We are a small firm that builds inspection machines to order for bridge owners and their contractors.
They now check stay cables by rope access or from a crane, and want a robot that climbs the stay and films it.

1. It climbs one stay without any line to the ground, is driven by radio, and films the whole surface of the sheath, all the way round.
2. Stays have plastic sheaths of 90 to 200 mm diameter, with ribs up to 4 mm high, at any slope from level to vertical, dry or damp. It must not score them.
3. It carries a 5 kg measuring head at its upper end.
4. It climbs at 12 m/min or more with that load on every size of stay, and goes 400 m up and back on one charge. Drives run on 24 V, like our other machines.
5. Two people put it on a stay that is fixed at both ends. It weighs at most 45 kg without the measuring head.
6. Closed, with its outside leads off, it fits a crate 700 mm wide, 950 mm long and 850 mm high inside.
7. If supply or radio fails, nobody should have to climb after it. On a steep stay it comes down by itself at 0.5 m/s or less; on a flat one a line may draw it down.
8. It stops by itself at least 200 mm short of anchor pipe and pylon.
9. The distance logged with the film is right within 0.5%.
10. It works in light rain.
11. We expect to sell 20 a year. Parts and labour should stay under 15,000 euros each, and all tooling together under 5,000 euros.
12. We have saws, lathes, mills, a press brake and welding. Suppliers nearby cast, forge, mould plastics and rubber, print, cut and spin sheet, grind, harden, coat and make circuit boards.

---

**What the stay asks for**

I first budget 33 kg. The units as laid out add up to more: upper half 14.4, camera ring 4, lower half 11.7, clamp carriage 1.8 and two rockers of 3, so about 38 kg. I size everything on 38 + 5 = 43 kg, or 422 N on a vertical stay. The level stay loads single wheels hardest, because the upper wheels then carry the weight as well as the clamping force.

**Gripping a round sheath**

Plain wheels at 120° would take two rings of three to keep the robot straight on the stay. Two pairs of V-grooved wheels, above and below, centre it sideways with four wheels and one adjustment.

The flanks lie at 32° to the axle, which raises the normal force by 1/cos 32° = 1.18. Flanks at 45° would give 1.41, but a 200 mm stay would then touch 71 mm from the wheel's middle. At 32° it touches at 53 mm, just inside the shoulder of a tread 135 mm wide. A 90 mm stay would fill a groove's bottom of 45 mm radius, so the bottom has 25 mm. There the stay rides on the flanks, (45 - 25) × (1 / cos 32° - 1) = 3.6 mm clear of the bottom, and I estimate that the rubber gives about 2 mm.

The treads are rubber cured onto aluminium hubs, which spares the sheath. Acetal skids guard it from the end cheeks' edges at the shoulders of the passage.

**One screw for the size, springs for the ribs**

Moving both pairs would keep the stay centred, but needs two lifts. I fix the upper wheels and raise only the lower pair. From 200 to 90 mm the carriage travels 130 mm, and it has 144 mm.

A rigid clamp would lose grip or jam at a rib. Each lower wheel therefore sits on a 130 mm rocker, and two 16 N/mm springs pull the rockers' tails together. Stretched 34 mm at a lever of 38 mm, they press each wheel with 2 × 16 × 34 × 38 / 130 = 318 N. Over the whole swing this is an estimated 290 to 370 N. A 4 mm ring rib under both pairs takes 2 × 4 / cos 32° = 9.4 mm of the 25 mm outward travel.

At the lowest force and a damp friction of 0.4, four wheels hold 4 × 290 × 1.18 × 0.4 = 548 N against 422 N.

The screw lifts at most 2 × 370 N plus 77 N of carriage and rockers, 817 N; the stepper with its Tr10x2 screw is rated at 900 N. The thread locks itself. Two 16 mm pillars guide the carriage in plain bushings 70 mm long. On a 90 mm stay the lower wheels' 211 N of traction acts 180 mm above the bushings: 19 N m a pillar, or 47 N/mm².

**Four equal drives**

On a 200 mm stay the rolling radius is 49 mm, so each wheel needs 422 × 0.049 / 4 = 5.2 N m, and an estimated 5.9 with scrub. A 0.15 N m motor through a 32:1 planetary gearbox and a 16:26 belt gives 0.15 × 52 × 0.8 = 6.2 N m, and 12 at the driver's limit.

At 77 rpm the slowest case is the 90 mm stay. Where it meets the flanks, at a 31 mm radius, that gives 14.9 m/min. On a groove's bottom that it filled, at 24 mm, it would be only 11.6, hence the tighter bottom.

On a level stay the upper rear wheel carries about 370 + 0.68 × 422 = 657 N. With the peak belt pull of 583 N, its pulley-side 6902 bearing sees about 1 kN, under half its static rating. One wheel, shaft and drive used four times keeps cost down.

**Coming down dead**

A worm gear or a holding brake would strand the robot. The planetary gearboxes can be driven backwards, and each shaft carries a one-way viscous damper that runs free uphill. When the stop chain opens, the motors also brake into two 4.7 ohm resistors screwed under the tray, each with its own relay and leads. With the dampers and one resistor, I estimate 0.45 m/s at most. The dampers alone would allow 1.1 m/s on a 200 mm stay, so the second resistor still brakes the motors when the first circuit fails. On flat stays, a line on the recovery eye draws it down.

**Closing round a fixed stay**

The lower half hangs on a hinge on the right and is held by two 8 mm ball lock pins on the left, 320 mm away. On average, clamp and weight load each pin with (740 + 190) × 200 / 320 / 2 = 290 N, in double shear between cheek and keeper. Without the pins the robot can fall off the stay. An inductive switch in each keeper therefore faces the pin's end, 0.5 mm away, and the controller refuses to climb until both pins are home.

The half opens 75°, giving a mouth of about 250 mm. A damped gas strut lets it down; if nobody holds it, the strut takes 190 × 200 / 58 = 655 N, a pull that its supplier must confirm.

Battery box and clamp hang below the stay, which puts the centre of mass below the stay's axis. They also fill the space under the hood, which keeps the machine short enough for the crate.

**Seeing the underside**

The camera ring must be open below to pass the stay, so no camera can sit there. Four at 90°, on the diagonals, leave the slot free.

A 200 mm stay hangs 41 mm below the hood's axis. Lower cameras aimed at that axis would miss its underside by 4° on each side. Aimed 22 mm lower, they see 5° past the bottom line.

**Distance and ends**

The driven wheels' rolling radius changes with stay size, up to 49 mm, so they can't measure distance. A separate sprung wheel of 160 mm circumference runs on the crown. Because the upper wheels are fixed, the crown moves only 10 mm between the smallest and largest stay.

Ultrasonic sensors look up and down the stay and stop the run at 400 mm. A whisker switch feels for anything hanging below.

**Making twenty a year**

A moulded hood would break the tooling limit. The hood is 2 mm 5052 sheet, cut, folded, rolled and welded to 3 mm bulkheads. The upper wheels' forces bypass it through 10 mm 6061 side plates dowelled to 4 mm cheeks. Only the hinge's share of the clamping force passes through the bulkheads.

Side plates, rocker plates and the clamp's deck start as laser-cut blanks, with the seats in each milled from one face. Guards, battery cradle, hatch and junction box are nylon powder prints without tooling. The dish is spun. Only the tread needs a proper mould.

**Power, leads and water**

A 25.9 V, 15 Ah pack feeds the drives and a separate pack feeds the video. Both slide onto plugs behind the hatch. Five outside leads have M12 plugs of five codings, so none fits another's socket. The three to the lower half have slack for its swing, and come off to let the stay in.

The hood only drains. The tray roofs the electronics box, with a foam seal, two scuppers and tall grommets.

**Assembly and service**

The drive frame is built on the bench and lifted into the welded hood from below. The front cheek closes it. Carriage and rockers drop into the tray with their pillars, then the box is built up under it. For service the lid and the front cheek come off and the frame drops out; the box's wrap comes off the boards.

**Check against the brief**

1. Filming all round: met by geometry along the run, but the underside of a 200 mm stay is seen at a grazing angle. Missed at the stay's ends: with the 400 mm stops, about 1 m at the foot and 0.4 m at the pylon stay unfilmed. Stops at 200 mm would still leave gaps, so I ask the buyer whether these ends may be filmed by hand. Picture quality is to be tested.
2. Sizes: met, with 10 mm beside a 200 mm sheath before ribs. Ribs: the rockers have the travel, but a square 4 mm ring rib on a damp, vertical stay is missed. Even if the rubber takes 2 mm of the 4.7 mm lift, a wheel rolling at 49 mm radius meets the edge at 19°, against a friction angle of 25° in the groove (0.4 × 1.18). That pair then adds only some 60 N to the other's 274 N, against 422 N. Stronger springs and a stronger clamp screw must be worked out. Ribs, damp grip in general and marks on the sheath: to be tested.
3. Payload of 5 kg: met for the wheel bearings, which see about 1 kN, less than half their static rating. Grip and drives are worked out with it too, but stay open under 2 and 4. The ring has no holes of its own for the head, which must share the rods' M6 screws; how stiffly it sits there is to be tested.
4. Speed: met on most sizes, but to be tested on the thinnest: a 90 mm stay climbs at 14.9 m/min on the flanks alone, as long as the rubber gives less than the 3.6 mm above the groove's bottom. On a 200 mm stay the motors run within about 5% of their rated torque, so their heat is to be tested. Range: lifting 43 kg by 400 m takes 47 Wh of 389 Wh, so met with wide room for losses. 24 V drives: met.
5. Mass: met at an estimated 38 kg, though 5 over my budget. Fitting by two people: to be tested.
6. Crate: met, 612 × 832 × 719 mm.
7. Descent: to be tested. One failed resistor circuit leaves the other to brake the motors. If both fail, the dampers alone allow 1.1 m/s on a 200 mm stay and take some 113 W each against a 20 W rating. That rating itself needs a supplier's word. To hold 0.5 m/s alone they would need 5.2 N m at 97 rpm, or 53 W each, so larger ones must be found.
8. End stops: to be tested under power, missed by a dead robot. The aerials reach 97 mm past the upper sensor, which leaves about 300 mm; a long measuring head uses up more, and needs the stop set farther out. The sensors sit beside the stay and rely on beam spread to see a slim pipe; if it falls short at 400 mm, they must be turned inward. A dead robot isn't stopped at all: it runs down onto the anchor pipe at up to 0.45 m/s, and needs a buffer that keeps it 200 mm off, which isn't in the model yet.
9. Distance: to be tested; 0.5% is 0.26 mm on the wheel's diameter, so it needs calibration.
10. Rain: to be tested.
11. Cost and tooling: not costed; parts, labour, the tread's mould and the dish's spinning form must be priced before release. The sheet hood, printed covers and repeated drive serve them.

Other weak spots: the rocker springs' loops are highly stressed, at an estimated 990 N/mm² in work and 1,220 at full swing. One broken spring leaves 548 / 2 = 274 N of damp grip against 422 N, and the robot slides down, so holding on with a broken spring is missed. Compression springs on drawbars, which still pull with a broken coil, must replace them. Their wire, coils and drawbars have yet to be worked out, for the same force and swing in the room between the rockers' tails. The model below doesn't have them, and can't be released without them.

design.py (build123d, millimetres) builds the pieces and their assembly, and ends with product, the parts list, where each made piece names the folder of its shop programs. Part 1 of 4:

FILE: design.py
"""Stay-cable inspection climber: a hood with two fixed V-wheels, a hinged lower half whose
clamp presses two more against the cable, a battery box and a camera ring.

Robot frame: x across, y up the cable, z toward the roof; origin on the cable's axis, in the front cheek's face.
"""
from math import asin, atan2, cos, degrees, hypot, pi, radians, sin, sqrt, tan

from build123d import *


# ---- Stay cable
STAY_D, STAY_FROM, STAY_TO, INCLINE = 130, -1020, 1530, 17
STAY_WALL, CLIMB = 6, 800
STAY_MOST, RIB_ROOM = 200, 12  # the thickest stay, and the room round it for its ribs and the wheels' lift over them

# ---- Hood
LENGTH, END_LENGTH, SEAM = 520, 102, 0.5
MIDDLE = LENGTH / 2
SKIN, PLATE, CHEEK_T = 2, 3, 4
EDGE_BREAK = 0.3  # chamfer on the panels' cut edges that a hand meets
ROOF_X, ROOF_Z = 74, 150
LOBE_X, LOBE_Z, LOBE_R = 226, -88, 80
EAVE_Z = LOBE_Z + LOBE_R
SLOPE = atan2(ROOF_Z - EAVE_Z, LOBE_X - ROOF_X)
LID_X = 162
PASSAGE_R, PASSAGE_Z, NOTCH_Z = 110, -22, -175
SPLIT_Z, SPLIT_X = -135, 200
LOBE_SWEEP = 180 + degrees(asin((LOBE_X - SPLIT_X) / LOBE_R))
WALL_X = 205
BULKHEAD_X = 135
HANDLE_X, HANDLE_D = 254, 18
POSTS = [(HANDLE_X, LOBE_Z), (165, 5)]
POST_AF, STUD_OUT = 13, 13  # steel studs stand so far out of posts and ring spacers
DOWEL, DOWEL_L, DOWEL_OUT, DOWEL_SEAT, DOWEL_HOLE = 5, 12, 3.5, 4.98, 5.05
SKID_SCREWS, SKID_W, SKID_T = [(116, 16), (127, 29)], 16, 20
PANEL_Z, PANEL_Y = -30, {"lamp": 195, "stop": 240, "main": 280, "socket": 350}
LOOP_SOCKET, EAVE_SOCKET, AERIAL_SOCKET = (392, -70), (198, 400), (172, 500)
UPPER_DRIVER = (250, -93)
RANGER_D, RANGER_L, RANGER_OUT, RANGER_NUT = 18, 50, 8, 4  # M18 ultrasonic sensors
FOOT_RANGER, HEAD_RANGER = (172, -40), (-135, 30)

# ---- Wheels and their drives; an axle's frame has X toward the pulley, Y toward the motor, Z away from the cable
STATION = 85
RIM_R, TREAD_HALF, FLANK, APEX_R, WAIST_FILLET = 52, 67.5, 32, 16, 25
AXLE = APEX_R + STAY_D / 2 / cos(radians(FLANK))
ROLL_R = APEX_R + STAY_D / 2 * sin(radians(FLANK)) * tan(radians(FLANK))
HUB_R, HUB_HALF, HUB_WAIST_R, HUB_SEAT, HUB_BORE, HUB_RECESS_R = 31, 69, 16, 30, 16, 26
GAUGE, SIDE_T = 70, 10
OUTSIDE = GAUGE + SIDE_T
BEARING_D, BEARING_BORE, BEARING_W, LIP_D, SHOULDER_D = 28, 15, 7, 23, 19  # bearing 6902
BEARING_SEAT, JOURNAL, END_PLAY = BEARING_D + 0.01, BEARING_BORE + 0.01, 0.15  # H7, which the outer ring slides into, and m5
KEY, KEY_DEPTH, KEY_RISE, HUB_KEY, PULLEY_KEY = 5, 3, 2.3, 40, 14  # keys DIN 6885 A
BELT_PITCH, BELT_LENGTH, BELT_W, PULLEY_TEETH, PINION_TEETH = 5, 280, 15, 26, 16  # HTD 5M
PULLEY_FROM, PULLEY_W, PULLEY_BORE = 83, 18, 14
MOTOR_AT, MOTOR_SINK, MOTOR_STUB = (87, 6), 5, 25
MOTOR_D, MOTOR_L, MOTOR_PILOT, MOTOR_PCD, MOTOR_SHAFT, GEARBOX = 42, 131, 25, 35, 8, 32  # 42 mm planetary gearbox
MOTOR_SLIDE, MOTOR_SLOT = 1.8, 4.3  # the motor slides in slots to tension its belt
DAMPER_HOLES, DAMPER_SHAFT, DAMPER_H, DAMPER_FINS = 68, 10, 16, 6  # 57 mm rotary damper
GUARD_H, GUARD_WALL, GUARD_RADII, GUARD_FOOT, GUARD_SCREWS = 26, 1.5, (24, 23), 4, [(34, 2), (54, 4)]
SIDE_LOW, SIDE_HIGH, FRAME_SCREWS, FRAME_DOWEL = 66, 140, (82, 122), 102
CROSS_D, CROSS_SEAT = 12, 3
BAR_Y, BAR_T, BAR_LOW, BAR_SCREW_Z, LID_SCREW_X = (140, MIDDLE, LENGTH - 140), 12, 128, 134, 50

# ---- Measuring wheel
METER_R, METER_CORD, METER_W = 25.5, 4, 10  # 160 mm a turn; an O-ring 42 x 4, stretched to 43
METER_Z = STAY_D / 2 + METER_R
METER_REACH, METER_PIVOT_Z, ARM_X, ARM_T, ARM_R = 45, 92, 14, 12, 19
ENCODER_D, ENCODER_L, ENCODER_PILOT, ENCODER_PCD, ENCODER_SHAFT = 38, 35, 20, 30, 6  # 38 mm encoder
METER_SPRING = dict(wire=0.9, outer=9, active_coils=15, free_length=48, fitted_length=35.5)
SPRING_SEAT_Z, SPRING_POCKET = METER_Z + ARM_R - 4, 9.5
SPRING_WAY = 10  # so far up, the lid bar's pocket is open toward the pivot, where the spring leans as the arm lifts

# ---- Rockers and clamp
ROCKER, TAIL, TAIL_LEAN, TIE_AT, STOP_ARM, ROCKER_WINDOW = 130, 38, 34, (58, 37), 28, 22
STOP_PIN, STOP_SEAT, STOP_SLOT, STOP_SHIFT, ROCKER_NECK = 8, 7.97, (15, 10), 2, 12
GRIP_D, GRIP_PITCH, GRIP_L = 5, 0.5, 26  # M5 inductive switch
GRIP_FACE = STOP_SHIFT - STOP_SLOT[0] / 2 - 0.4
PIVOT_Y = MIDDLE - STATION - ROCKER
SPRING_Y = PIVOT_Y + TAIL_LEAN
SPRING_X, SPRING_WIRE, SPRING_OD, SPRING_GROOVE = 96, 4.5, 28, 8
CARRIAGE_X, CARRIAGE_Y, CARRIAGE_T, LUG_X, WINDOW = 68.8, 37, 24, 52, 30
PILLAR_X, PILLAR_D, PILLAR_L, PILLAR_SEAT, PILLAR_COUNTERBORE = 52, 16, 225, 8, 11
BUSHING_D, BUSHING_L, BUSHING_FLANGE, BUSHING_PCD = 28, 70, 6, 38  # plain, with the sizes of an LMKC16L
DECK, YOKE, YOKE_SEAT = (294, 90, 10), (134, 36, 12), 3
DECK_SCREWS = [(sx * 135, sy * 26) for sx in (-1, 1) for sy in (-1, 1)]
STEPPER_W, STEPPER_L, STEPPER_PILOT, STEPPER_HOLES = 56.4, 76, 38.1, 47.14  # NEMA 23
SCREW_D, SCREW_LEAD, SCREW_L, NUT_D, NUT_PCD = 10, 2, 188, 16, 28  # Tr10x2

# ---- Lower half
FACE_Y = SEAM + CHEEK_T
TRAY_X, TRAY_TOP, TRAY_Z, TRAY_CHAMFER = 179, -137, -246, 28
FLOOR_Z = TRAY_Z + PLATE
SEAL_T, SEAL_GAP, SEAL_W, SCUPPER, SCUPPER_D = 1.5, 1, 9, (151, -237.5), 6
DECK_Z = FLOOR_Z + DECK[2]
YOKE_Z = -AXLE - CARRIAGE_T / 2 + PILLAR_SEAT - PILLAR_L + YOKE_SEAT
BOX_X, BOX_Z, BOX_R, BOX_LENGTH, WRAP_TOP = TRAY_X + SKIN, -426, 60, 225, -196
EAR_X, EAR_Z = 198, (-163, -186)
WRAP_SCREWS, WRAP_SCREW_Z = (30, 100, 200), -204
UPRIGHT_X, UPRIGHT_W, UPRIGHT_T, FACE_SCREWS = 120, 20, 12, (-154, -217)
UPRIGHT_FOOT, FOOT_SCREWS = (54, 16), 40
LOCK_Z, LOCK_D, KEEPER_SCREWS, KEEPER_L = -86, 8, (-50, -68), 21
KEEPER_DOWELS, KEEPER_BORE, LOCK_LEAD_IN = (-41, -59), LOCK_D + 0.2, 0.5
LOCK_EYE = LOCK_D + 1  # takes up what the folded tray and the welded shell stray
LOCK_EYE_Z = LOCK_Z - (LOCK_EYE - LOCK_D) / 2  # the tongue hangs on the pin
BALL_D, BALL_RISE = 3, 0.8
BALL_AT = ((LOCK_D - BALL_D) / 2 + BALL_RISE, 0, -CHEEK_T - KEEPER_L - 1.35)
PIN_SWITCH, PIN_SWITCH_ARM = KEEPER_L + 7.5, (KEEPER_L + 8, KEEPER_L + 17)  # its face, 0.5 mm off the lock pin's end, and the keeper's arm that holds it
HINGE_X, HINGE_Z, HINGE_T, HINGE_R, LUG_T, HINGE_PIN, OPENING = 200, -166, 15, 10, 10, 10, 75
STRUT_TOP, STRUT_LOW, STRUT_Y = (142, 0), (142, -145), 13
STRUT_D, STRUT_ROD, STRUT_EYE, STRUT_PIN = 15, 6, 10, 8  # gas strut 6/15
STRUT_L = STRUT_TOP[1] - STRUT_LOW[1]
STRUT_OPEN = (Vector(STRUT_LOW) - (HINGE_X, HINGE_Z)).rotate(Axis.Z, OPENING) + (HINGE_X, HINGE_Z) - STRUT_TOP
STRUT_STROKE = STRUT_OPEN.length - STRUT_L
PIN_COLLAR, PIN_GROOVE_Z, PIN_L, CLIP_D, CLIP_T, CLIP_GROOVE = 3, 14.5, 17, 6, 0.7, 0.75  # E-clip DIN 6799 6
EYE_AT = (MIDDLE, -195)
HINGE_SCREWS, LUG_SCREWS = [(174, -122), (192, -108)], (-152, -180)
LUG_Y = END_LENGTH + HINGE_T + 1.2
ROD_D, RODS = 10, [(sx * x, z) for sx in (-1, 1) for x, z in ((150, -258), (128, -417))]
LAMP_X, LAMP_Z, LAMP_PITCH, LENS_D, LENS_SEAT = 154, -296, 28, 16, 12
LAMPS = [LAMP_Z - k * LAMP_PITCH for k in range(4)]
LAMP_BOARD, LAMP_BOARD_Z, LAMP_HOLES = (22, 116), LAMP_Z - 1.5 * LAMP_PITCH, [(0, -LAMP_PITCH), (0, LAMP_PITCH)]
HATCH_X, HATCH_DEPTH, HATCH_R, HATCH_Z = 116, 60, 75, (-236, -286, -366, -421)
HATCH_SCREWS = [(sx * 80, z) for sx in (-1, 1) for z in (-272, -385)]
HATCH_SEAM = (1, 0.6)
VENT, VENT_Y, VENT_ANGLE = (50, 8), 135, 75
FOOT_X, FOOT_Y = 105, (18, 205)
LEG_AT, LEG_D = (70, 495), 20
WALL = 3  # of sintered nylon
PACK_Z, PACK_H, PACK_L, PACK_Y, DRIVE_PACK, VIDEO_PACK, PAD_T = -326, 70, 95, 48, 132, 60, 14
PACK_PLUG, PACK_PLUG_HOLES, PACK_PLUG_IN, PACK_PLUG_PAD = (16, 8), 27, 7, 6
BAY_X = (DRIVE_PACK + VIDEO_PACK + WALL) / 2 + 1
CRADLE_SCREWS = [(sx * 55, PACK_Z + sz * 45) for sx in (-1, 1) for sz in (-1, 1)]
HOUSING_X, HOUSING_DEPTH = 92, 70
HOUSING_SCREWS = [(sx * 84, z) for sx in (-1, 1) for z in (-254, -418)]
BOARD, BOARD_T, BOARD_X, BOARD_Z, STANDOFF = (124, 72), 1.6, 82, -297, 10
BOARD_HOLES = [(sx * (BOARD[0] / 2 - 5), sy * (BOARD[1] / 2 - 5)) for sx in (-1, 1) for sy in (-1, 1)]
POWER_PLUGS = {"battery": (-54, 14), "upper": (24, 27), "lower": (24, 12), "stepper": (38, 12), "resistor": (55, -2), "second resistor": (52, 12), "panel": (28, -30), "control": (8, -30),
               "video in": (-53, -14), "video out": (-44, -29)}
CONTROL_PLUGS = {"power": (38, -27), "drivers": (14, -27), "switch": (-6, -27), "left lamps": (-22, -27), "right lamps": (-37, -27), "hood": (34, 28), "ring": (16, 28),
                 "foot": (-2, 28), "front grip": (-17, 28), "rear grip": (-32, 28), "aerial": (-46, 14)}
LAMP_PLUG, LIGHT_PLUG = (0, 53), (15, 9)
DRIVER, DRIVER_AT, DRIVER_HOLES = (100, 70, 22), (-60, -377), 80
STEP_DRIVER, STEP_DRIVER_AT, STEP_DRIVER_HOLES = (86, 55, 21), (48, -375), 50
RESISTOR, RESISTOR_BODY, RESISTOR_FLANGE, RESISTOR_AT = (65, 47.5, 24), 27, 3.7, [(0, 110), (0, 55)]  # size HS100, on heat paste under the tray
RESISTOR_HOLES = [(sx * 17.5, sy * 18.5) for sx in (-1, 1) for sy in (-1, 1)]
GROMMET_AT, GROMMET_HOLE, GROMMET_COLLAR = (125, 170), 30, 12
TRAY_SOCKETS, TRAY_SOCKET_Z = (250, 280, 310), -185
SPARE_AT, SPARE_R, SPARE_PITCH, SPARE_GAP = (-243, 180), 28, 4, 10  # a spare turn of the drive and bus leads behind the front lobe
SWITCH_X, SWITCH_Z, SWITCH_R, SWITCH_Y, SWITCH_T, SWITCH_HOLES = -32, -157, 17, 26, 18, 18
SWITCH_DROP = 38  # its second place, for cables over 150
BRACKET_X, BRACKET_TOP, BRACKET_SCREWS = (-72, -15), -130, [(-60, 14), (-28, 14)]

# ---- Camera ring
DISH_Y, DISH_Z, DISH_R, DISH_DEPTH = 548, 8, 297, 116
DISH_PROFILE = [(160, 0, 12), (202, 66, 70), (DISH_R, 88, 8), (DISH_R, DISH_DEPTH)]
BACK_Y = DISH_Y + DISH_DEPTH
SLOT_X, SLOT_Z, FLARE_X, FLARE_Z = 142, -64, 185, -185
RING_RODS = [(sx * x, z) for sx in (-1, 1) for x, z in ((45, 118), (132, -26))]
JUNCTION_X, JUNCTION_LOW, JUNCTION_TOP, GAP_X, GAP_Z = 128, 135, 270, 100, 175
JUNCTION_SCREWS = [(sx * 91, z) for sx in (-1, 1) for z in (184, 262)]
RING_SOCKETS, RING_SOCKET_Y, SOCKET_D, PLUG_L = (-73, -28, 69), 580, 12, 36  # M12 circular connectors, IEC 61076-2
CAMERA_R, CAMERA_Y, CAMERA_W, CAMERA_L, CAMERA_HOLES, CAMERA_LENS = 206, DISH_Y + DISH_DEPTH - 18, 29, 32, 23, 14
CAMERA_PLACES = [(45, 0), (135, 0), (225, PASSAGE_Z), (315, PASSAGE_Z)]  # angle, and the height aimed at: the lower pair sees under the thickest stay
MOUNT_W, MOUNT_H, MOUNT_FOOT, MOUNT_SCREWS = 56, 38, 28, [(-19, -18), (-19, 18)]
LIGHT_BOARD, LIGHT_HOLES = (54, 26), [(-22, 0), (22, 0)]
RECORDER, RECORDER_Z, RECORDER_HOLES = (140, 70, 25), 222, 110
RADIO, RADIO_AT, RADIO_HOLES = (70, 80, 60), (150, 198), [(-22, 28), (8, 28)]
RADIO_LEAD = (-22, -5)

PITCH = {3: 0.5, 4: 0.7, 5: 0.8, 6: 1, 8: 1.25}
CLEAR = {3: 3.4, 4: 4.5, 5: 5.5, 6: 6.6}
RIGHT, LEFT, BACK, FRONT, UP, DOWN = (1, 0, 0), (-1, 0, 0), (0, 1, 0), (0, -1, 0), (0, 0, 1), (0, 0, -1)
ON_PLANE, UNDER_PLANE = (Align.CENTER, Align.CENTER, Align.MIN), (Align.CENTER, Align.CENTER, Align.MAX)


# ======== Sketches and features that the pieces share
def rounded(*corners):
    """A polygon; a third number rounds that corner."""
    with BuildSketch() as sketch:
        Polygon(*[corner[:2] for corner in corners], align=None)
        for x, y, radius in [corner for corner in corners if len(corner) == 3]:
            fillet(sketch.vertices().sort_by_distance((x, y, 0))[0], radius)
    return sketch.sketch


def both_sides(*corners):
    """The corners of a right half, followed by those of the left."""
    return [*corners, *[(-x, *rest) for x, *rest in reversed(corners)]]


def inner_line(corners, thickness):
    """The other face of a sheet that lies to the left of the line through the corners."""
    ways = [(Vector(*b[:2]) - Vector(*a[:2])).normalized() for a, b in zip(corners, corners[1:])]
    inner = []
    for corner, before, after in zip(corners, [ways[0], *ways], [*ways, ways[-1]]):
        shift = Vector(-before.Y - after.Y, before.X + after.X) * (thickness / (1 + before.dot(after)))
        radius = [r - thickness * (1 if before.cross(after).Z > 0 else -1) for r in corner[2:]]
        inner.append((corner[0] + shift.X, corner[1] + shift.Y, *radius))
    return inner


def folded(corners, thickness):
    """The section of a folded sheet."""
    return rounded(*corners, *reversed(inner_line(corners, thickness)))


def turned(*corners):
    """A half section (radius, z), ready to revolve about Z."""
    return Plane.XZ * rounded(*corners)


def top(z):
    return Plane.XY.offset(z)


def facing(origin, normal, across=None):
    """A plane that looks along the normal."""
    return Plane(origin, x_dir=across or (BACK if abs(normal[0]) > 0.01 else RIGHT), z_dir=normal)


def circle_of(count, diameter, start=45, centre=(0, 0)):
    turns = [radians(start + k * 360 / count) for k in range(count)]
    return [(centre[0] + diameter / 2 * cos(a), centre[1] + diameter / 2 * sin(a)) for a in turns]


def pair(distance, centre=(0, 0)):
    return [(centre[0] - distance / 2, centre[1]), (centre[0] + distance / 2, centre[1])]


def mirrored(points):
    return [(side * x, y) for side in (1, -1) for x, y in points]


def drill(plane, diameter, depth, points=((0, 0),), lead_in=0):
    """Holes into the face on the plane."""
    with Locations(*[plane.location * Pos(*point) for point in points]):
        Cylinder(diameter / 2, depth, align=UNDER_PLANE, mode=Mode.SUBTRACT)
        if lead_in:
            Cone(diameter / 2, diameter / 2 + lead_in, lead_in, align=UNDER_PLANE, mode=Mode.SUBTRACT)


def tap(plane, size, depth, points=((0, 0),)):
    """Blind threads, drilled three pitches deeper."""
    drill(plane, size, depth, points)
    drill(plane, size - PITCH[size], depth + 3 * PITCH[size], points)


def slot(plane, size, depth, points, angle=0):
    """Slots of (length, width) into the face on the plane."""
    with BuildSketch(plane) as sketch:
        with Locations(*points):
            SlotOverall(*size, rotation=angle)
    extrude(sketch.sketch, -depth, mode=Mode.SUBTRACT)


def boss(plane, diameter, height, points=((0, 0),)):
    with Locations(*[plane.location * Pos(*point) for point in points]):
        Cylinder(diameter / 2, height, align=ON_PLANE)


def block(xs, ys, zs, mode=Mode.ADD):
    with Locations((sum(xs) / 2, sum(ys) / 2, sum(zs) / 2)):
        Box(*[abs(b - a) for a, b in (xs, ys, zs)], mode=mode)


def roof_z(x):
    return ROOF_Z - (abs(x) - ROOF_X) * tan(SLOPE)


def passage(bottom):
    """The arched way for the cable, open downward."""
    with BuildSketch() as sketch:
        with Locations((0, PASSAGE_Z)):
            Circle(PASSAGE_R)
            Rectangle(2 * PASSAGE_R, PASSAGE_Z - bottom, align=(Align.CENTER, Align.MAX))
    return sketch.sketch


# ======== Hood
CHEEK_DOWELS = mirrored([(GAUGE + SIDE_T / 2, FRAME_DOWEL)]) + [(-UPRIGHT_X, z) for z in KEEPER_DOWELS]


def cheek(outside, holes):
    with BuildPart() as part:
        with BuildSketch() as sketch:
            Polygon(*both_sides((ROOF_X, ROOF_Z), (LOBE_X, EAVE_Z), (LOBE_X, SPLIT_Z)), align=None)
            with Locations(*mirrored([(LOBE_X, LOBE_Z)])):
                Circle(LOBE_R)
            with Locations((0, SPLIT_Z)):
                Rectangle(2 * SPLIT_X, LOBE_R, align=(Align.CENTER, Align.MAX), mode=Mode.SUBTRACT)
            add(passage(SPLIT_Z), mode=Mode.SUBTRACT)
            fillet([v for v in sketch.vertices() if v.Y > ROOF_Z - 1 or abs(abs(v.X) - PASSAGE_R) + abs(v.Y - SPLIT_Z) < 1], 2 * SKIN)
        extrude(amount=CHEEK_T)
        face = top(CHEEK_T)
        drill(face, CLEAR[6], CHEEK_T, mirrored(POSTS))
        drill(face, CLEAR[5], CHEEK_T, mirrored([(GAUGE + SIDE_T / 2, z) for z in FRAME_SCREWS]))
        drill(face, CLEAR[4], CHEEK_T, mirrored(SKID_SCREWS) + [(-UPRIGHT_X, z) for z in KEEPER_SCREWS])
        drill(face, DOWEL_HOLE, CHEEK_T, CHEEK_DOWELS)
        drill(outside, LOCK_D, CHEEK_T, lead_in=LOCK_LEAD_IN)
        for diameter, points in holes:
            drill(face, diameter, CHEEK_T, points)
    return part.part


def make_front_cheek():
    return cheek(facing((-UPRIGHT_X, LOCK_Z, CHEEK_T), UP), [(CLEAR[5], [STRUT_TOP]), (RANGER_D + 0.3, [FOOT_RANGER])])


def make_rear_cheek():
    return cheek(facing((-UPRIGHT_X, LOCK_Z, 0), DOWN), [(CLEAR[6], RING_RODS)])


def roof_sheet(half_width):
    return folded(both_sides((half_width, roof_z(half_width)), (ROOF_X, ROOF_Z, 2 * SKIN)), SKIN)


def make_front_roof():
    with BuildPart() as part:
        extrude(roof_sheet(LOBE_X), END_LENGTH - CHEEK_T)
    return part.part


def make_rear_roof():
    with BuildPart() as part:
        extrude(roof_sheet(LOBE_X), END_LENGTH - CHEEK_T)
        x, y = AERIAL_SOCKET
        drill(facing((-x, roof_z(x), LENGTH - CHEEK_T - y), (-sin(SLOPE), cos(SLOPE), 0), UP), SOCKET_D + 0.2, SKIN)
    return part.part


def make_lid():
    """Service lid over the upper drives."""
    with BuildPart() as part:
        extrude(roof_sheet(LID_X - SEAM * cos(SLOPE)), MIDDLE - END_LENGTH - SEAM, both=True)
        drill(facing((0, ROOF_Z, 0), BACK), CLEAR[4], SKIN, mirrored([(LID_SCREW_X, y - MIDDLE) for y in BAR_Y]))
    return part.part


def make_lobe_band():
    with BuildPart() as part:
        with BuildSketch(Plane.YZ):
            with Locations((LOBE_R, 0)):
                Rectangle(SKIN, END_LENGTH - CHEEK_T, align=(Align.MAX, Align.CENTER))
        revolve(axis=Axis((0, 0, 0), DOWN), revolution_arc=LOBE_SWEEP)
    return part.part


def make_bulkhead():
    """The inner face of a lobe."""
    drop = SKIN / cos(SLOPE)
    foot = LOBE_X - (drop - SKIN) / tan(SLOPE)
    with BuildPart() as part:
        with BuildSketch():
            Polygon((BULKHEAD_X, SPLIT_Z), (LOBE_X, SPLIT_Z), (LOBE_X, EAVE_Z - SKIN), (foot, EAVE_Z - SKIN),
                    (BULKHEAD_X, roof_z(BULKHEAD_X) - drop), align=None)
            with Locations((LOBE_X, LOBE_Z)):
                Circle(LOBE_R - SKIN)
            with Locations((SPLIT_X, SPLIT_Z)):
                Rectangle(LOBE_R, LOBE_R, align=(Align.MAX, Align.MAX), mode=Mode.SUBTRACT)
        extrude(amount=PLATE)
        drill(top(PLATE), CLEAR[6], PLATE, POSTS)
        drill(top(PLATE), CLEAR[5], PLATE, HINGE_SCREWS)
        drill(top(PLATE), 44, PLATE, [(168, -55)])  # cable way
    return part.part


def eave(sockets):
    """The strip of the slope below the lid; X runs down the slope."""
    with BuildPart() as part:
        block((0, (LOBE_X - LID_X) / cos(SLOPE)), (END_LENGTH - MIDDLE, MIDDLE - END_LENGTH), (0, SKIN))
        for x, y in sockets:
            drill(top(SKIN), SOCKET_D + 0.2, SKIN, [((x - LID_X) / cos(SLOPE), MIDDLE - y)])
    return part.part


def make_left_eave():
    return eave([EAVE_SOCKET])


def make_right_eave():
    return eave([])


def side_wall(holes):
    """The recessed wall behind a handle; X runs along the cable."""
    with BuildPart() as part:
        block((END_LENGTH, LENGTH - END_LENGTH), (SPLIT_Z, roof_z(WALL_X) - SKIN / cos(SLOPE)), (0, SKIN))
        for diameter, points in holes:
            drill(top(SKIN), diameter, SKIN, points)
    return part.part


def make_left_wall():
    row = [(PANEL_Y[name], PANEL_Z) for name in ("lamp", "main", "socket")]
    return side_wall([(SOCKET_D + 0.2, row + [LOOP_SOCKET]), (16.2, [(PANEL_Y["stop"], PANEL_Z)]), (CLEAR[4], pair(DRIVER_HOLES, UPPER_DRIVER))])


def make_right_wall():
    return side_wall([(SOCKET_D + 0.2, [(PANEL_Y["socket"], PANEL_Z)])])


def hexagon():
    with BuildSketch() as sketch:
        RegularPolygon(POST_AF / 2, 6, major_radius=False)
    return sketch.sketch


def hexagon_spacer(length):
    with BuildPart() as part:
        extrude(hexagon(), length)
        tap(top(length), 6, 16)
        tap(facing((0, 0, 0), DOWN), 6, 16)
    return part.part


def make_post():
    return hexagon_spacer(END_LENGTH - CHEEK_T - PLATE)


def tapped_rod(diameter, length, size, depth):
    with BuildPart() as part:
        Cylinder(diameter / 2, length, align=ON_PLANE)
        chamfer(part.edges().filter_by(GeomType.CIRCLE), 0.5)
        tap(top(length), size, depth)
        tap(facing((0, 0, 0), DOWN), size, depth)
    return part.part


def make_handle():
    return tapped_rod(HANDLE_D, LENGTH - 2 * END_LENGTH, 6, 12)


def make_skid():
    """Keeps the cheek's edge off the sheath."""
    pitch = hypot(*[b - a for a, b in zip(*SKID_SCREWS)])
    with BuildPart() as part:
        extrude(rounded((-17, -SKID_W / 2, 7), (pitch + 8, -SKID_W / 2, 3), (pitch + 8, SKID_W / 2, 3), (-17, SKID_W / 2, 7)), SKID_T)
        drill(top(SKID_T), 4, SKID_T, [(0, 0), (pitch, 0)])
    return part.part


def make_keeper():
    """The inner jaw of a lock pin's fork, with an arm for the pin's switch; X runs away from the cheek."""
    near, far = PIN_SWITCH_ARM
    gap, step, high = SEAM + UPRIGHT_T + SEAM, LOCK_Z + 12, KEEPER_DOWELS[0] + 6
    with BuildPart() as part:
        extrude(rounded((0, high), (0, step), (gap, step, 3.5), (gap, LOCK_Z - 9), (gap + 2, LOCK_Z - 12), (KEEPER_L, LOCK_Z - 12),
                        (KEEPER_L, LOCK_Z + 9, 3.5), (near, LOCK_Z + 9, 3.5), (near, LOCK_Z - 7), (far, LOCK_Z - 7, 3), (far, LOCK_Z + 20, 4),
                        (KEEPER_L, LOCK_Z + 20, 4), (KEEPER_L, high, 4)),
                UPRIGHT_W / 2 - 1, both=True)
        tap(facing((0, 0, 0), LEFT), 4, 14, [(z, 0) for z in KEEPER_SCREWS])
        drill(facing((0, 0, 0), LEFT), DOWEL_SEAT, DOWEL_L - DOWEL_OUT, [(z, 0) for z in KEEPER_DOWELS])
        drill(facing((gap, 0, 0), LEFT), KEEPER_BORE, KEEPER_L - gap, [(LOCK_Z, 0)], lead_in=0.7)
        drill(facing((far, 0, 0), RIGHT), GRIP_D, far - near, [(LOCK_Z, 0)])
    return part.part


def make_hinge_block():
    inner = WALL_X - SKIN - 1
    with BuildPart() as part:
        extrude(rounded((166, SPLIT_Z + 3, 4), (HINGE_X - HINGE_R, SPLIT_Z + 3, 6), (HINGE_X - HINGE_R, HINGE_Z - HINGE_R, HINGE_R - 1),
                        (HINGE_X + HINGE_R, HINGE_Z - HINGE_R, HINGE_R - 1), (HINGE_X + HINGE_R, HINGE_Z + 12, 8), (inner, SPLIT_Z - 5, 8),
                        (inner, -99, 4), (166, -99, 12)), HINGE_T)
        drill(top(HINGE_T), 5, HINGE_T, HINGE_SCREWS)
        drill(top(HINGE_T), 8, HINGE_T, [(HINGE_X, HINGE_Z)])
    return part.part


def make_hinge_lug():
    high, low = LUG_SCREWS[0] + 7, LUG_SCREWS[1] - 7
    with BuildPart() as part:
        extrude(rounded((TRAY_X, low), (HINGE_X, low, 5), (HINGE_X + 12, HINGE_Z - 7, 8), (HINGE_X + 12, HINGE_Z + 7, 8), (HINGE_X, high, 5), (TRAY_X, high)), LUG_T)
        drill(top(LUG_T), HINGE_PIN + 2, LUG_T, [(HINGE_X, HINGE_Z)], lead_in=0.5)
        tap(facing((TRAY_X, 0, LUG_T / 2), LEFT), 5, 11, [(z, 0) for z in LUG_SCREWS])
    return part.part


def make_strut_pin():
    """An eye of the gas strut turns on it, between the hexagon and an E-clip."""
    r, neck, groove_end = STRUT_PIN / 2, CLIP_D / 2, PIN_GROOVE_Z + CLIP_GROOVE
    with BuildPart() as part:
        extrude(hexagon(), PIN_COLLAR)
        revolve(turned((0, PIN_COLLAR), (r, PIN_COLLAR), (r, PIN_GROOVE_Z), (neck, PIN_GROOVE_Z), (neck, groove_end), (r, groove_end), (r, PIN_L - 0.5),
                       (r - 0.5, PIN_L), (0, PIN_L)), Axis.Z)
        tap(facing((0, 0, 0), DOWN), 5, 9.5)
    return part.part


# ======== Wheel and drive
def make_tread():
    shoulder = (RIM_R - APEX_R) / tan(radians(FLANK))
    half = [(TREAD_HALF, HUB_R), (TREAD_HALF, RIM_R, 6), (shoulder, RIM_R, 8)]
    corners = both_sides((12, HUB_WAIST_R), (44, HUB_R), *half)
    corners.insert(len(corners) // 2, (0, APEX_R, WAIST_FILLET))
    with BuildPart() as part:
        revolve(turned(*[(r, z, *radius) for z, r, *radius in corners]), Axis.Z)
    return part.part


def make_hub():
    corners = both_sides((12, HUB_WAIST_R), (44, HUB_R), (HUB_HALF - 0.5, HUB_R), (HUB_HALF, HUB_R - 0.5), (HUB_HALF, HUB_RECESS_R), (48, HUB_RECESS_R),
                         (HUB_SEAT, 14), (HUB_SEAT, HUB_BORE / 2 + 0.5), (HUB_SEAT - 0.5, HUB_BORE / 2))
    with BuildPart() as part:
        revolve(turned(*[(r, z) for z, r in corners]), Axis.Z)
        block((0, HUB_BORE / 2 + KEY_RISE), (-KEY / 2, KEY / 2), (-HUB_SEAT, HUB_SEAT), Mode.SUBTRACT)  # keyway DIN 6885
    return part.part


SHAFT_ENDS = (-OUTSIDE - 14, PULLEY_FROM + PULLEY_W - 0.5)
SHAFT_STEPS = [(DAMPER_SHAFT - 0.02, -GAUGE - BEARING_W), (JOURNAL, -GAUGE), (SHOULDER_D, -HUB_SEAT), (HUB_BORE - 0.02, GAUGE - 1),
               (JOURNAL, GAUGE + BEARING_W - 0.5), (PULLEY_BORE - 0.02, SHAFT_ENDS[1])]  # diameter, and where it ends
KEYS = [(HUB_BORE, 0, HUB_KEY), (PULLEY_BORE, PULLEY_FROM + PULLEY_W / 2 - 2, PULLEY_KEY)]  # seat, middle, length


def make_wheel_shaft():
    radii, ends = [0, *[d / 2 for d, _ in SHAFT_STEPS], 0], [SHAFT_ENDS[0], *[end for _, end in SHAFT_STEPS]]
    corners = []
    for before, after, z in zip(radii, radii[1:], ends):
        small, large = sorted((before, after))
        shoulder = [(small, z), *[(large - 0.4, z)] * (large - small > 1), (large, z + (0.4 if after > before else -0.4))]
        corners += shoulder if after > before else shoulder[::-1]
    with BuildPart() as part:
        revolve(turned(*corners), Axis.Z)
        tap(top(SHAFT_ENDS[1]), 5, 12)
        for seat, middle, length in KEYS:
            with BuildSketch(Plane.YZ.offset(seat / 2 - KEY_DEPTH)):
                with Locations((0, middle)):
                    SlotOverall(length, KEY, rotation=90)
            extrude(amount=KEY, mode=Mode.SUBTRACT)
    return part.part


def shaft_spacer(bore, length):
    with BuildPart() as part:
        Cylinder(SHOULDER_D / 2, length, align=ON_PLANE)
        chamfer(part.edges().filter_by(GeomType.CIRCLE), 0.3)
        drill(top(length), bore + 0.1, length)
    return part.part


def make_wheel_spacer():
    return shaft_spacer(HUB_BORE, GAUGE - HUB_SEAT)


def make_pulley_spacer():
    return shaft_spacer(PULLEY_BORE, PULLEY_FROM - GAUGE - BEARING_W)


def motor_screws(centre):
    """They lie clear of the belt's strands, so a key reaches them with the belt on."""
    return circle_of(4, MOTOR_PCD, 0, centre)


def motor_slots(centre):
    """Width, depth and places of the slots for a gear motor's body, pilot and screws."""
    return [(MOTOR_D + 1, MOTOR_SINK, [centre]), (MOTOR_PILOT + 0.1, SIDE_T, [centre]), (MOTOR_SLOT, SIDE_T, motor_screws(centre))]


def motor_centre(wheel, toward):
    return wheel[0] + toward * MOTOR_AT[0], wheel[1] + MOTOR_AT[1]


def wheel_seat(wheel, toward, motor):
    """Seats in a plate's inner face: the bearing, and either the gear motor and the guard, or the damper and the motor's lead."""
    face, centre = top(SIDE_T), motor_centre(wheel, toward)
    drill(face, BEARING_SEAT, BEARING_W + (0 if motor else END_PLAY), [wheel], lead_in=0.5)
    drill(face, LIP_D, SIDE_T, [wheel])
    if motor:
        for width, depth, points in motor_slots(centre):
            slot(face, (width + MOTOR_SLIDE, width), depth, points)
        drill(face, 4, SIDE_T, [(wheel[0] + toward * x, wheel[1] + y) for x, y in GUARD_SCREWS])
    else:
        drill(face, MOTOR_PILOT, SIDE_T, [centre], lead_in=0.5)
        drill(face, 5, SIDE_T, pair(DAMPER_HOLES, wheel))


def round_pulleys(large, small):
    """Two arcs about the wheel's and the motor's axis, joined by their tangents."""
    span = hypot(*MOTOR_AT)
    c = (large - small) / span
    s = sqrt(1 - c * c)
    with BuildSketch() as sketch:
        with BuildLine():
            ThreePointArc((large * c, large * s), (-large, 0), (large * c, -large * s))
            Line((large * c, -large * s), (span + small * c, -small * s))
            ThreePointArc((span + small * c, -small * s), (span + small, 0), (span + small * c, small * s))
            Line((span + small * c, small * s), (large * c, large * s))
        make_face()
    return Rot(0, 0, degrees(atan2(MOTOR_AT[1], MOTOR_AT[0]))) * sketch.sketch


def make_belt_guard():
    """Its far wall leans with the roof's slope."""
    slope = Plane((0, roof_z(OUTSIDE) - (SKIN + 1) / cos(SLOPE) - AXLE, 0), z_dir=(0, cos(SLOPE), sin(SLOPE)))
    with BuildPart() as hollow:
        extrude(round_pulleys(*GUARD_RADII), GUARD_H - GUARD_WALL)
        split(bisect_by=slope.offset(-GUARD_WALL), keep=Keep.BOTTOM)
    with BuildPart() as part:
        extrude(round_pulleys(*[radius + GUARD_WALL for radius in GUARD_RADII]), GUARD_H)
        split(bisect_by=slope, keep=Keep.BOTTOM)
        add(hollow.part, mode=Mode.SUBTRACT)
        boss(top(0), 12, GUARD_H, GUARD_SCREWS)
        drill(top(GUARD_H), 8, GUARD_H - GUARD_FOOT, GUARD_SCREWS)
        drill(top(GUARD_FOOT), CLEAR[4], GUARD_FOOT, GUARD_SCREWS)
        drill(top(GUARD_H), 11, GUARD_WALL)
    return part.part


def cross_seats(points):
    drill(top(SIDE_T), CROSS_D, CROSS_SEAT, points, lead_in=0.5)
    drill(top(SIDE_T), CLEAR[6], SIDE_T, points)


def make_side_plate():
    half, wheel = MIDDLE - CHEEK_T, MIDDLE - STATION
    with BuildPart() as part:
        with BuildSketch():
            add(rounded(*both_sides((half, SIDE_HIGH), (half, SIDE_LOW))))
            with Locations((0, 101)):
                RectangleRounded(56, 46, 10, mode=Mode.SUBTRACT)
            with Locations(*mirrored([(226, 103)])):
                RectangleRounded(18, 52, 8, mode=Mode.SUBTRACT)
            with Locations(*mirrored([(50, SIDE_HIGH)])):
                RectangleRounded(22, 52, 8, mode=Mode.SUBTRACT)  # open, so that the frame drops away from the hood's leads
            with Locations(*mirrored([(wheel, 126)])):
                SlotOverall(66, 12, mode=Mode.SUBTRACT)
        extrude(amount=SIDE_T)
        wheel_seat((wheel, AXLE), -1, motor=True)
        wheel_seat((-wheel, AXLE), 1, motor=False)
        cross_seats(mirrored([(METER_REACH, METER_PIVOT_Z)]))
        drill(top(SIDE_T), CLEAR[5], SIDE_T, [(y - MIDDLE, BAR_SCREW_Z) for y in BAR_Y])
        for side in (1, -1):
            end = facing((side * half, 0, SIDE_T / 2), (side, 0, 0))
            tap(end, 5, 14, [(z, 0) for z in FRAME_SCREWS])
            drill(end, DOWEL_SEAT, DOWEL_L - DOWEL_OUT, [(FRAME_DOWEL, 0)])
    return part.part


def make_cross_shaft():
    return tapped_rod(CROSS_D - 0.04, 2 * (GAUGE + CROSS_SEAT), 6, 12)


def make_lid_bar():
    high = ROOF_Z - SKIN
    with BuildPart() as part:
        extrude(rounded(*both_sides((GAUGE, high), (GAUGE, BAR_LOW), (10, BAR_LOW), (10, BAR_LOW + 12, 5))), BAR_T / 2, both=True)
        tap(facing((0, high, 0), BACK), 4, 10, pair(2 * LID_SCREW_X))
        for side in (1, -1):
            tap(facing((side * GAUGE, BAR_SCREW_Z, 0), (side, 0, 0)), 5, 12)
        pocket = ARM_X + ARM_T / 2
        drill(facing((pocket, BAR_LOW, 0), FRONT), SPRING_POCKET, SPRING_SEAT_Z + METER_SPRING["fitted_length"] - BAR_LOW)
        block((pocket - SPRING_POCKET / 2, pocket + SPRING_POCKET / 2), (BAR_LOW, BAR_LOW + SPRING_WAY), (0, BAR_T / 2), Mode.SUBTRACT)
    return part.part


# ======== Measuring wheel
NOSE_GAP = 15  # between the arm's nose and the shaft that stops it
METER_HUB = ARM_X + ARM_T - 6


def make_meter_arm():
    """Its pivot is the origin."""
    x, z = METER_REACH, METER_Z - METER_PIVOT_Z
    nose = CROSS_D / 2 + NOSE_GAP
    with BuildPart() as part:
        extrude(rounded((-12, -12, 11), (x - 24, -12, 10), (x - 12, z - ARM_R, 10), (x + ARM_R, z - ARM_R, 14), (x + ARM_R + 10, nose, 6), (2 * x + 3, nose, 2),
                        (2 * x + 3, nose + 6, 2), (x + ARM_R + 7, nose + 6, 6), (x + 13, z + ARM_R, 8), (x - 16, z + ARM_R, 10), (10, 12, 10), (-12, 12, 11)), ARM_T)
        drill(top(ARM_T), CROSS_D + 2, ARM_T, lead_in=0.5)
        drill(top(ARM_T), ENCODER_PILOT, ARM_T, [(x, z)], lead_in=0.5)
        drill(top(ARM_T), CLEAR[3], ARM_T, circle_of(3, ENCODER_PCD, 30, (x, z)))
        drill(facing((x, z + ARM_R, ARM_T / 2), BACK), SPRING_POCKET, METER_Z + ARM_R - SPRING_SEAT_Z)
    return part.part


def make_meter_wheel():
    root, rim, half, groove = METER_R - METER_CORD, METER_R - 1.5, METER_W / 2, METER_CORD / 2
    with BuildPart() as part:
        revolve(turned((0, -half), (rim - 0.5, -half), (rim, 0.5 - half), (rim, -groove), (root, -groove), (root, groove), (rim, groove), (rim, half - 0.5),
                       (rim - 0.5, half), (8, half), (8, METER_HUB - 0.5), (7.5, METER_HUB), (0, METER_HUB)), Axis.Z)
        drill(top(METER_HUB), ENCODER_SHAFT, METER_HUB + half)
        drill(facing((8, 0, half + 4), RIGHT), 3, 8)
    return part.part


def make_meter_spring():
    with BuildPart() as part:
        with BuildSketch():
            Circle(METER_SPRING["outer"] / 2)
            Circle(METER_SPRING["outer"] / 2 - METER_SPRING["wire"], mode=Mode.SUBTRACT)
        extrude(amount=METER_SPRING["fitted_length"])
    return part.part


# ======== Rockers and clamp
def rocker_plate(toward, motor):
    """The wheel is the origin; Y points away from the cable. The tail leans toward the wheel, so its lever shortens as the springs stretch."""
    stop, tail = ROCKER + STOP_ARM, ROCKER - TAIL_LEAN
    corners = [(-43, -10, 8), (-16, -24, 16), (16, -24, 16), (40, -19, 20), (tail - 26, -21, 10), (tail - 7, -TAIL - 9, 8), (tail + 7, -TAIL - 9, 8),
               (ROCKER - 2, -ROCKER_NECK, 10), (stop + 11, -ROCKER_NECK, 5), (stop + 11, 15, 8), (ROCKER - 4, 15, 16), (ROCKER - 22, 33, 12),
               (TIE_AT[0] + 4, TIE_AT[1] + 12, 10), (TIE_AT[0] - 10, TIE_AT[1] + 8, 8), (30, 24, 16), (-16, 24, 16), (-43, 10, 8)]
    with BuildPart() as part:
        extrude(rounded(*[(toward * x, *rest) for x, *rest in corners]), SIDE_T)
        if not motor:
            drill(top(SIDE_T), ROCKER_WINDOW, SIDE_T, [(toward * 51, 8)])
            drill(facing((toward * stop, -ROCKER_NECK, SIDE_T / 2), FRONT), GRIP_D, ROCKER_NECK)
        wheel_seat((0, 0), toward, motor)
        cross_seats([(toward * ROCKER, 0), (toward * TIE_AT[0], TIE_AT[1])])
        slot(top(SIDE_T), STOP_SLOT, SIDE_T, [(toward * stop, STOP_SHIFT)], 90)
        drill(top(SIDE_T), 8, SIDE_T, [(toward * tail, -TAIL)])
    return part.part


def make_motor_rocker():
    return rocker_plate(-1, motor=True)


def make_damper_rocker():
    return rocker_plate(1, motor=False)


SPRING_STUB, SPRING_HEXAGON, SPRING_SEAT, RELIEF = 11, 10, 5, 2


def stub(size, length):
    """A threaded end below z = 0, with its relief."""
    r, core = size / 2, size / 2 - 0.7 * PITCH[size]
    return turned((0, -length), (core, -length), (r, r - core - length), (r, -RELIEF), (core, -RELIEF), (core, 0), (0, 0))


def make_spring_pin():
    low, high, neck = SPRING_X - OUTSIDE - SPRING_SEAT / 2, SPRING_X - OUTSIDE + SPRING_SEAT / 2, SPRING_GROOVE / 2
    with BuildPart() as part:
        extrude(hexagon(), SPRING_HEXAGON)
        revolve(turned((0, SPRING_HEXAGON), (5, SPRING_HEXAGON), (5, low), (neck, low), (neck, high), (5, high), (5, high + 3), (4.5, high + 3.5), (0, high + 3.5)), Axis.Z)
        revolve(stub(8, SPRING_STUB), Axis.Z)
    return part.part


def make_carriage():
    half = CARRIAGE_T / 2
    quarter = [(LUG_X, CARRIAGE_Y, 7), (LUG_X, PIVOT_Y + 12, 2), (CARRIAGE_X, PIVOT_Y + 12, 2)]
    with BuildPart() as part:
        with BuildSketch():
            add(rounded(*both_sides(*quarter, *[(x, -y, r) for x, y, r in reversed(quarter)])))
            RectangleRounded(2 * WINDOW + 8, 2 * WINDOW, 6.5, mode=Mode.SUBTRACT)
        extrude(amount=half, both=True)
        drill(facing((0, 0, -half), DOWN), PILLAR_D, PILLAR_SEAT, pair(2 * PILLAR_X), lead_in=0.5)
        drill(top(half), CLEAR[6], CARRIAGE_T, pair(2 * PILLAR_X))
        drill(top(half), PILLAR_COUNTERBORE, 6.5, pair(2 * PILLAR_X))
        for side in (1, -1):
            flank = facing((side * CARRIAGE_X, 0, 0), (side, 0, 0))
            drill(flank, CROSS_D + 2, CARRIAGE_X - LUG_X + 8, pair(2 * PIVOT_Y))
            drill(flank, STOP_SEAT, 14, pair(2 * (PIVOT_Y - STOP_ARM)))
    return part.part


def make_pillar():
    return tapped_rod(PILLAR_D - 0.02, PILLAR_L, 6, 13)


def make_yoke():
    length, width, height = YOKE
    with BuildPart() as part:
        extrude(rounded(*both_sides((18, width / 2, 10), (length / 2, 12, 8), (length / 2, -12, 8), (18, -width / 2, 10))), height)
        drill(top(height), PILLAR_D, YOKE_SEAT, pair(2 * PILLAR_X), lead_in=0.5)
        drill(facing((0, 0, 0), DOWN), CLEAR[6], height, pair(2 * PILLAR_X), lead_in=3.45)
        drill(top(height), NUT_D, height, lead_in=0.5)
        drill(facing((0, 0, 0), DOWN), CLEAR[4], height, circle_of(4, NUT_PCD), lead_in=2.25)
    return part.part


STEPPER_SCREWS = circle_of(4, STEPPER_HOLES * sqrt(2))
BUSHING_SCREWS = [point for centre in pair(2 * PILLAR_X) for point in circle_of(4, BUSHING_PCD, centre=centre)]


def make_deck():
    length, width, height = DECK
    with BuildPart() as part:
        with BuildSketch():
            RectangleRounded(length, width, 6)
            with Locations(*pair(200)):
                RectangleRounded(44, 46, 10, mode=Mode.SUBTRACT)
        extrude(amount=height)
        drill(top(height), STEPPER_PILOT, height, lead_in=0.5)
        drill(top(height), BUSHING_D, height, pair(2 * PILLAR_X), lead_in=0.5)
        drill(top(height), 4, height, STEPPER_SCREWS + BUSHING_SCREWS)
        drill(top(height), 5, height, DECK_SCREWS)
    return part.part


# ======== Lower half
UPRIGHT_Y = (FACE_Y + UPRIGHT_T / 2, LENGTH - FACE_Y - UPRIGHT_T / 2)
FLOOR_SCREWS = mirrored([point for y in UPRIGHT_Y for point in pair(FOOT_SCREWS, (UPRIGHT_X, y))])
TRAY_HALF = [(TRAY_X - TRAY_CHAMFER, TRAY_Z, 2 * PLATE), (TRAY_X, TRAY_Z + TRAY_CHAMFER, 2 * PLATE)]
LUG_SCREW_Y = (LUG_Y + LUG_T / 2, LENGTH - LUG_Y - LUG_T / 2)
RESISTOR_SCREWS = [(middle + x, along + y) for middle, along in RESISTOR_AT for x, y in RESISTOR_HOLES]


def make_tray():
    """Drawn as it lies in the robot."""
    section = folded(both_sides(*[(-x, *rest) for x, *rest in [(TRAY_X, TRAY_TOP), *reversed(TRAY_HALF)]]), PLATE)
    with BuildPart() as part:
        extrude(Plane.XZ.offset(FACE_Y - LENGTH) * section, LENGTH - 2 * FACE_Y - SEAL_GAP, dir=FRONT)
        floor = top(FLOOR_Z)
        drill(floor, CLEAR[5], PLATE, FLOOR_SCREWS + [(x, MIDDLE + y) for x, y in DECK_SCREWS])
        drill(floor, CLEAR[3], PLATE, BRACKET_SCREWS)
        drill(floor, 4, PLATE, RESISTOR_SCREWS)
        drill(floor, CLEAR[6], PLATE, mirrored([LEG_AT]))
        drill(floor, BUSHING_D + 2, PLATE, pair(2 * PILLAR_X, (0, MIDDLE)))
        drill(floor, SCREW_D + 4, PLATE, [(0, MIDDLE)])
        drill(floor, GROMMET_HOLE, PLATE, mirrored([GROMMET_AT]))
        drill(floor, 70, PLATE, [(x, y) for x in (-90, 0, 90) for y in (355, 445)])  # drains
        drill(floor, 16, PLATE, mirrored([(110, MIDDLE - 14)]))  # drains of the deck's windows
        right, left = facing((TRAY_X, 0, 0), RIGHT), facing((PLATE - TRAY_X, 0, 0), RIGHT)
        for wall in (right, left):
            drill(wall, 3, PLATE, [(y, WRAP_SCREW_Z) for y in WRAP_SCREWS])
        drill(right, CLEAR[5], PLATE, [(y, z) for y in LUG_SCREW_Y for z in LUG_SCREWS])
        drill(right, CLEAR[6], PLATE, [EYE_AT])
        drill(left, SOCKET_D + 0.2, PLATE, [(y, TRAY_SOCKET_Z) for y in TRAY_SOCKETS])
    return part.part


def make_tray_seal():
    """Closes the joint of tray and face plate, over the batteries."""
    inside, outside = TRAY_X - 2 * PLATE, TRAY_X - 0.2
    upper, lower = [TRAY_X - TRAY_CHAMFER - TRAY_Z + offset * sqrt(2) for offset in (-PLATE, SEAL_W - PLATE)]  # x - z along the chamfer
    low = FLOOR_Z - SEAL_W
    half = [(inside, TRAY_TOP), (inside, inside - upper), (upper + FLOOR_Z, FLOOR_Z)]
    rim = [(lower + low, low), (outside, outside - lower), (outside, TRAY_TOP)]
    with BuildPart() as part:
        extrude(rounded(*both_sides(*half), *both_sides(*[(-x, z) for x, z in reversed(rim)])), SEAL_T, dir=UP)
    return part.part


def make_leg():
    return tapped_rod(LEG_D, TRAY_Z - BOX_Z, 6, 12)

def end_plate(lower_corners):
    """An end of the lower half, dished for the cable, with an ear beside each lobe."""
    high = SPLIT_Z - 1
    sag = high - NOTCH_Z
    radius = (PASSAGE_R**2 + sag**2) / (2 * sag)
    with BuildSketch() as sketch:
        add(rounded(*both_sides((EAR_X, high, 2), (EAR_X, EAR_Z[0], 2), *lower_corners)))
        with Locations((0, NOTCH_Z + radius)):
            Circle(radius, mode=Mode.SUBTRACT)
    return sketch.sketch


LAMP_STANDOFFS = mirrored([(LAMP_X + x, LAMP_BOARD_Z + z) for x, z in LAMP_HOLES])
UPRIGHT_SCREWS = mirrored([(UPRIGHT_X, z) for z in FACE_SCREWS])
STANDOFF_D = 4.2  # hole for an M3 clinch standoff


def make_face_plate():
    with BuildPart() as part:
        with BuildSketch():
            add(end_plate([(BOX_X, EAR_Z[1], 2), (BOX_X, BOX_Z, BOX_R)]))
            with Locations((0, PACK_Z)):
                RectangleRounded(2 * BAY_X + 2, PACK_H + 4, 3, mode=Mode.SUBTRACT)
        extrude(amount=CHEEK_T)
        face = top(CHEEK_T)
        drill(face, CLEAR[5], CHEEK_T, UPRIGHT_SCREWS + RODS + [STRUT_LOW])
        drill(face, SCUPPER_D, CHEEK_T, mirrored([SCUPPER]))  # at the tray's lowest corners on any slope
        drill(face, CLEAR[4], CHEEK_T, CRADLE_SCREWS)
        drill(face, 4, CHEEK_T, HATCH_SCREWS)
        drill(face, STANDOFF_D, CHEEK_T, LAMP_STANDOFFS)
        drill(face, LENS_SEAT, CHEEK_T, mirrored([(LAMP_X, z) for z in LAMPS]))
    return part.part


def make_tail_plate():
    with BuildPart() as part:
        extrude(end_plate([(TRAY_X, EAR_Z[1], 2), *reversed(TRAY_HALF)]), PLATE)
        drill(top(PLATE), CLEAR[5], PLATE, UPRIGHT_SCREWS)
    return part.part


def upright(high, locks):
    half, toe, instep = UPRIGHT_W / 2, UPRIGHT_FOOT[0] / 2, FLOOR_Z + UPRIGHT_FOOT[1]
    with BuildPart() as part:
        extrude(rounded(*both_sides((half, high, half - 1 if locks else 2), (half, instep, 6), (toe, instep, 2), (toe, FLOOR_Z))), UPRIGHT_T)
        drill(top(UPRIGHT_T), 5, UPRIGHT_T, [(0, z) for z in FACE_SCREWS])
        tap(facing((0, FLOOR_Z, UPRIGHT_T / 2), FRONT), 5, 11, pair(FOOT_SCREWS))
        if locks:
            drill(top(UPRIGHT_T), LOCK_EYE, UPRIGHT_T, [(0, LOCK_EYE_Z)], lead_in=1)
    return part.part


def make_upright():
    return upright(TRAY_TOP - 5, locks=False)


def make_lock_tongue():
    return upright(LOCK_Z + 10, locks=True)


def make_box_wrap():
    """Drawn as it lies in the robot."""
    section = folded(both_sides((-BOX_X, WRAP_TOP), (-BOX_X, BOX_Z, BOX_R)), SKIN)
    with BuildPart() as part:
        extrude(Plane.XZ.offset(-BOX_LENGTH) * section, BOX_LENGTH - FACE_Y, dir=FRONT)
        drill(facing((BOX_X, 0, 0), RIGHT), CLEAR[3], 2 * BOX_X, [(y, WRAP_SCREW_Z) for y in WRAP_SCREWS])
        drill(top(BOX_Z + SKIN), 4, SKIN, pair(120, (0, FACE_Y + 5)))  # drains
        for side in (1, -1):
            outward = Vector(side * sin(radians(VENT_ANGLE)), 0, -cos(radians(VENT_ANGLE)))
            slot(facing(Vector(side * (BOX_X - BOX_R), VENT_Y, BOX_Z + BOX_R) + outward * (BOX_R + 1), tuple(outward)), VENT, 2 * SKIN, [(0, 0)])
    return part.part


BOARD_STANDOFFS = [(side * BOARD_X + x, BOARD_Z + z) for side in (-1, 1) for x, z in BOARD_HOLES]
DRIVER_SCREWS = pair(DRIVER_HOLES, DRIVER_AT) + pair(STEP_DRIVER_HOLES, STEP_DRIVER_AT)


def make_back_wall():
    """Carries the boards and drivers, and takes their heat."""
    side, high = TRAY_X - SEAM, TRAY_Z - SEAM
    with BuildPart() as part:
        extrude(rounded(*both_sides((side - TRAY_CHAMFER + 1, high), (side, high + TRAY_CHAMFER - 1), (side, BOX_Z + SKIN + SEAM, BOX_R - SKIN - SEAM))), PLATE)
        face = top(PLATE)
        drill(face, CLEAR[5], PLATE, RODS)
        drill(face, CLEAR[4], PLATE, HOUSING_SCREWS + DRIVER_SCREWS)
        drill(face, STANDOFF_D, PLATE, BOARD_STANDOFFS)
    return part.part


def make_box_rod():
    return tapped_rod(ROD_D, BOX_LENGTH - PLATE - FACE_Y, 5, 11)


def hatch_section(inset):
    """Across the hatch: X is height, Y stands out from the face."""
    high, upper, lower, low = HATCH_Z
    depth = HATCH_DEPTH - inset
    with BuildSketch() as sketch:
        with BuildLine():
            RadiusArc((high - inset, 0), (upper - inset / 3, depth), inset - HATCH_R)
            Line((upper - inset / 3, depth), (lower + inset / 3, depth))
            RadiusArc((lower + inset / 3, depth), (low + inset, 0), inset - HATCH_R)
            Line((low + inset, 0), (high - inset, 0))
        make_face()
    return Plane.YZ * sketch.sketch


def make_battery_hatch():
    with BuildPart() as part:
        extrude(hatch_section(0), HATCH_X, both=True)
        fillet([edge for face in part.faces().filter_by(Axis.X) for edge in face.edges() if edge.center().Z > 1], 4)
        skin = part.part
        extrude(hatch_section(WALL), HATCH_X - WALL, both=True, mode=Mode.SUBTRACT)
        boss(top(0), 14, HATCH_DEPTH, HATCH_SCREWS)
        add(skin, mode=Mode.INTERSECT)
        with Locations((0, HATCH_Z[1] - HATCH_SEAM[0], HATCH_DEPTH), (0, HATCH_Z[2] + HATCH_SEAM[0], HATCH_DEPTH)):
            Box(2 * HATCH_X, *HATCH_SEAM, align=UNDER_PLANE, mode=Mode.SUBTRACT)
        drill(top(HATCH_DEPTH), 9, HATCH_DEPTH - 4, HATCH_SCREWS)
        drill(top(4), CLEAR[4], 4, HATCH_SCREWS)
    return part.part


def make_battery_pad():
    with BuildPart() as part:
        with BuildSketch():
            RectangleRounded(2 * BAY_X - 10, PACK_H - 10, 6)
        extrude(amount=PAD_T)
    return part.part


PACKS = [(DRIVE_PACK / 2 - BAY_X + 0.5, DRIVE_PACK), (BAY_X - VIDEO_PACK / 2 - 0.5, VIDEO_PACK)]  # middle and width


PACK_PLUGS = [(middle, PACK_Z) for middle, _ in PACKS]
PACK_PLUG_SCREWS = [point for centre in PACK_PLUGS for point in pair(PACK_PLUG_HOLES, centre)]


def make_battery_cradle():
    """Its mouth lies on z = 0; each pack slides onto a plug in the floor of its bay."""
    depth = PACK_Y - FACE_Y
    with BuildPart() as part:
        with BuildSketch():
            with Locations((0, PACK_Z)):
                RectangleRounded(2 * (BAY_X + WALL), PACK_H + 1 + 2 * WALL, 4)
            with Locations(*CRADLE_SCREWS):
                RectangleRounded(12, 15, 4)
        extrude(amount=-depth - WALL)
        for middle, width in PACKS:
            block((middle - width / 2 - 0.5, middle + width / 2 + 0.5), (PACK_Z - PACK_H / 2 - 0.5, PACK_Z + PACK_H / 2 + 0.5), (-depth, 0), Mode.SUBTRACT)
        with Locations(*[(x, z, -depth) for x, z in PACK_PLUGS]):
            Box(PACK_PLUG_HOLES + 13, PACK_PLUG[1] + 8, PACK_PLUG_PAD + WALL, align=UNDER_PLANE)
            Box(PACK_PLUG[0] + 0.6, PACK_PLUG[1] + 0.6, PACK_PLUG_PAD + WALL, align=UNDER_PLANE, mode=Mode.SUBTRACT)
        drill(top(-depth), 6.2, PACK_PLUG_PAD, PACK_PLUG_SCREWS)  # the heads lie well below the packs
        drill(top(-depth), CLEAR[3], PACK_PLUG_PAD + WALL, PACK_PLUG_SCREWS)
        drill(top(0), 5, 10, CRADLE_SCREWS)
    return part.part


def make_screw_housing():
    """Covers the pillars and the clamp screw; its mouth lies on z = 0."""
    with BuildPart() as part:
        extrude(rounded(*both_sides((HOUSING_X, TRAY_Z), (HOUSING_X, BOX_Z, 6))), -HOUSING_DEPTH)
        fillet([edge for edge in part.faces().sort_by(Axis.Z)[0].edges() if edge.center().Y < TRAY_Z - 1], 5)
        block((WALL - HOUSING_X, HOUSING_X - WALL), (BOX_Z + WALL, TRAY_Z), (WALL - HOUSING_DEPTH, 0), Mode.SUBTRACT)
        boss(top(-14), 12, 14, HOUSING_SCREWS)
        drill(top(0), 5, 10, HOUSING_SCREWS)
        drill(facing((0, BOX_Z, -HOUSING_DEPTH / 2), FRONT), 9, WALL)  # drain, and the way for a key into the clamp screw
    return part.part
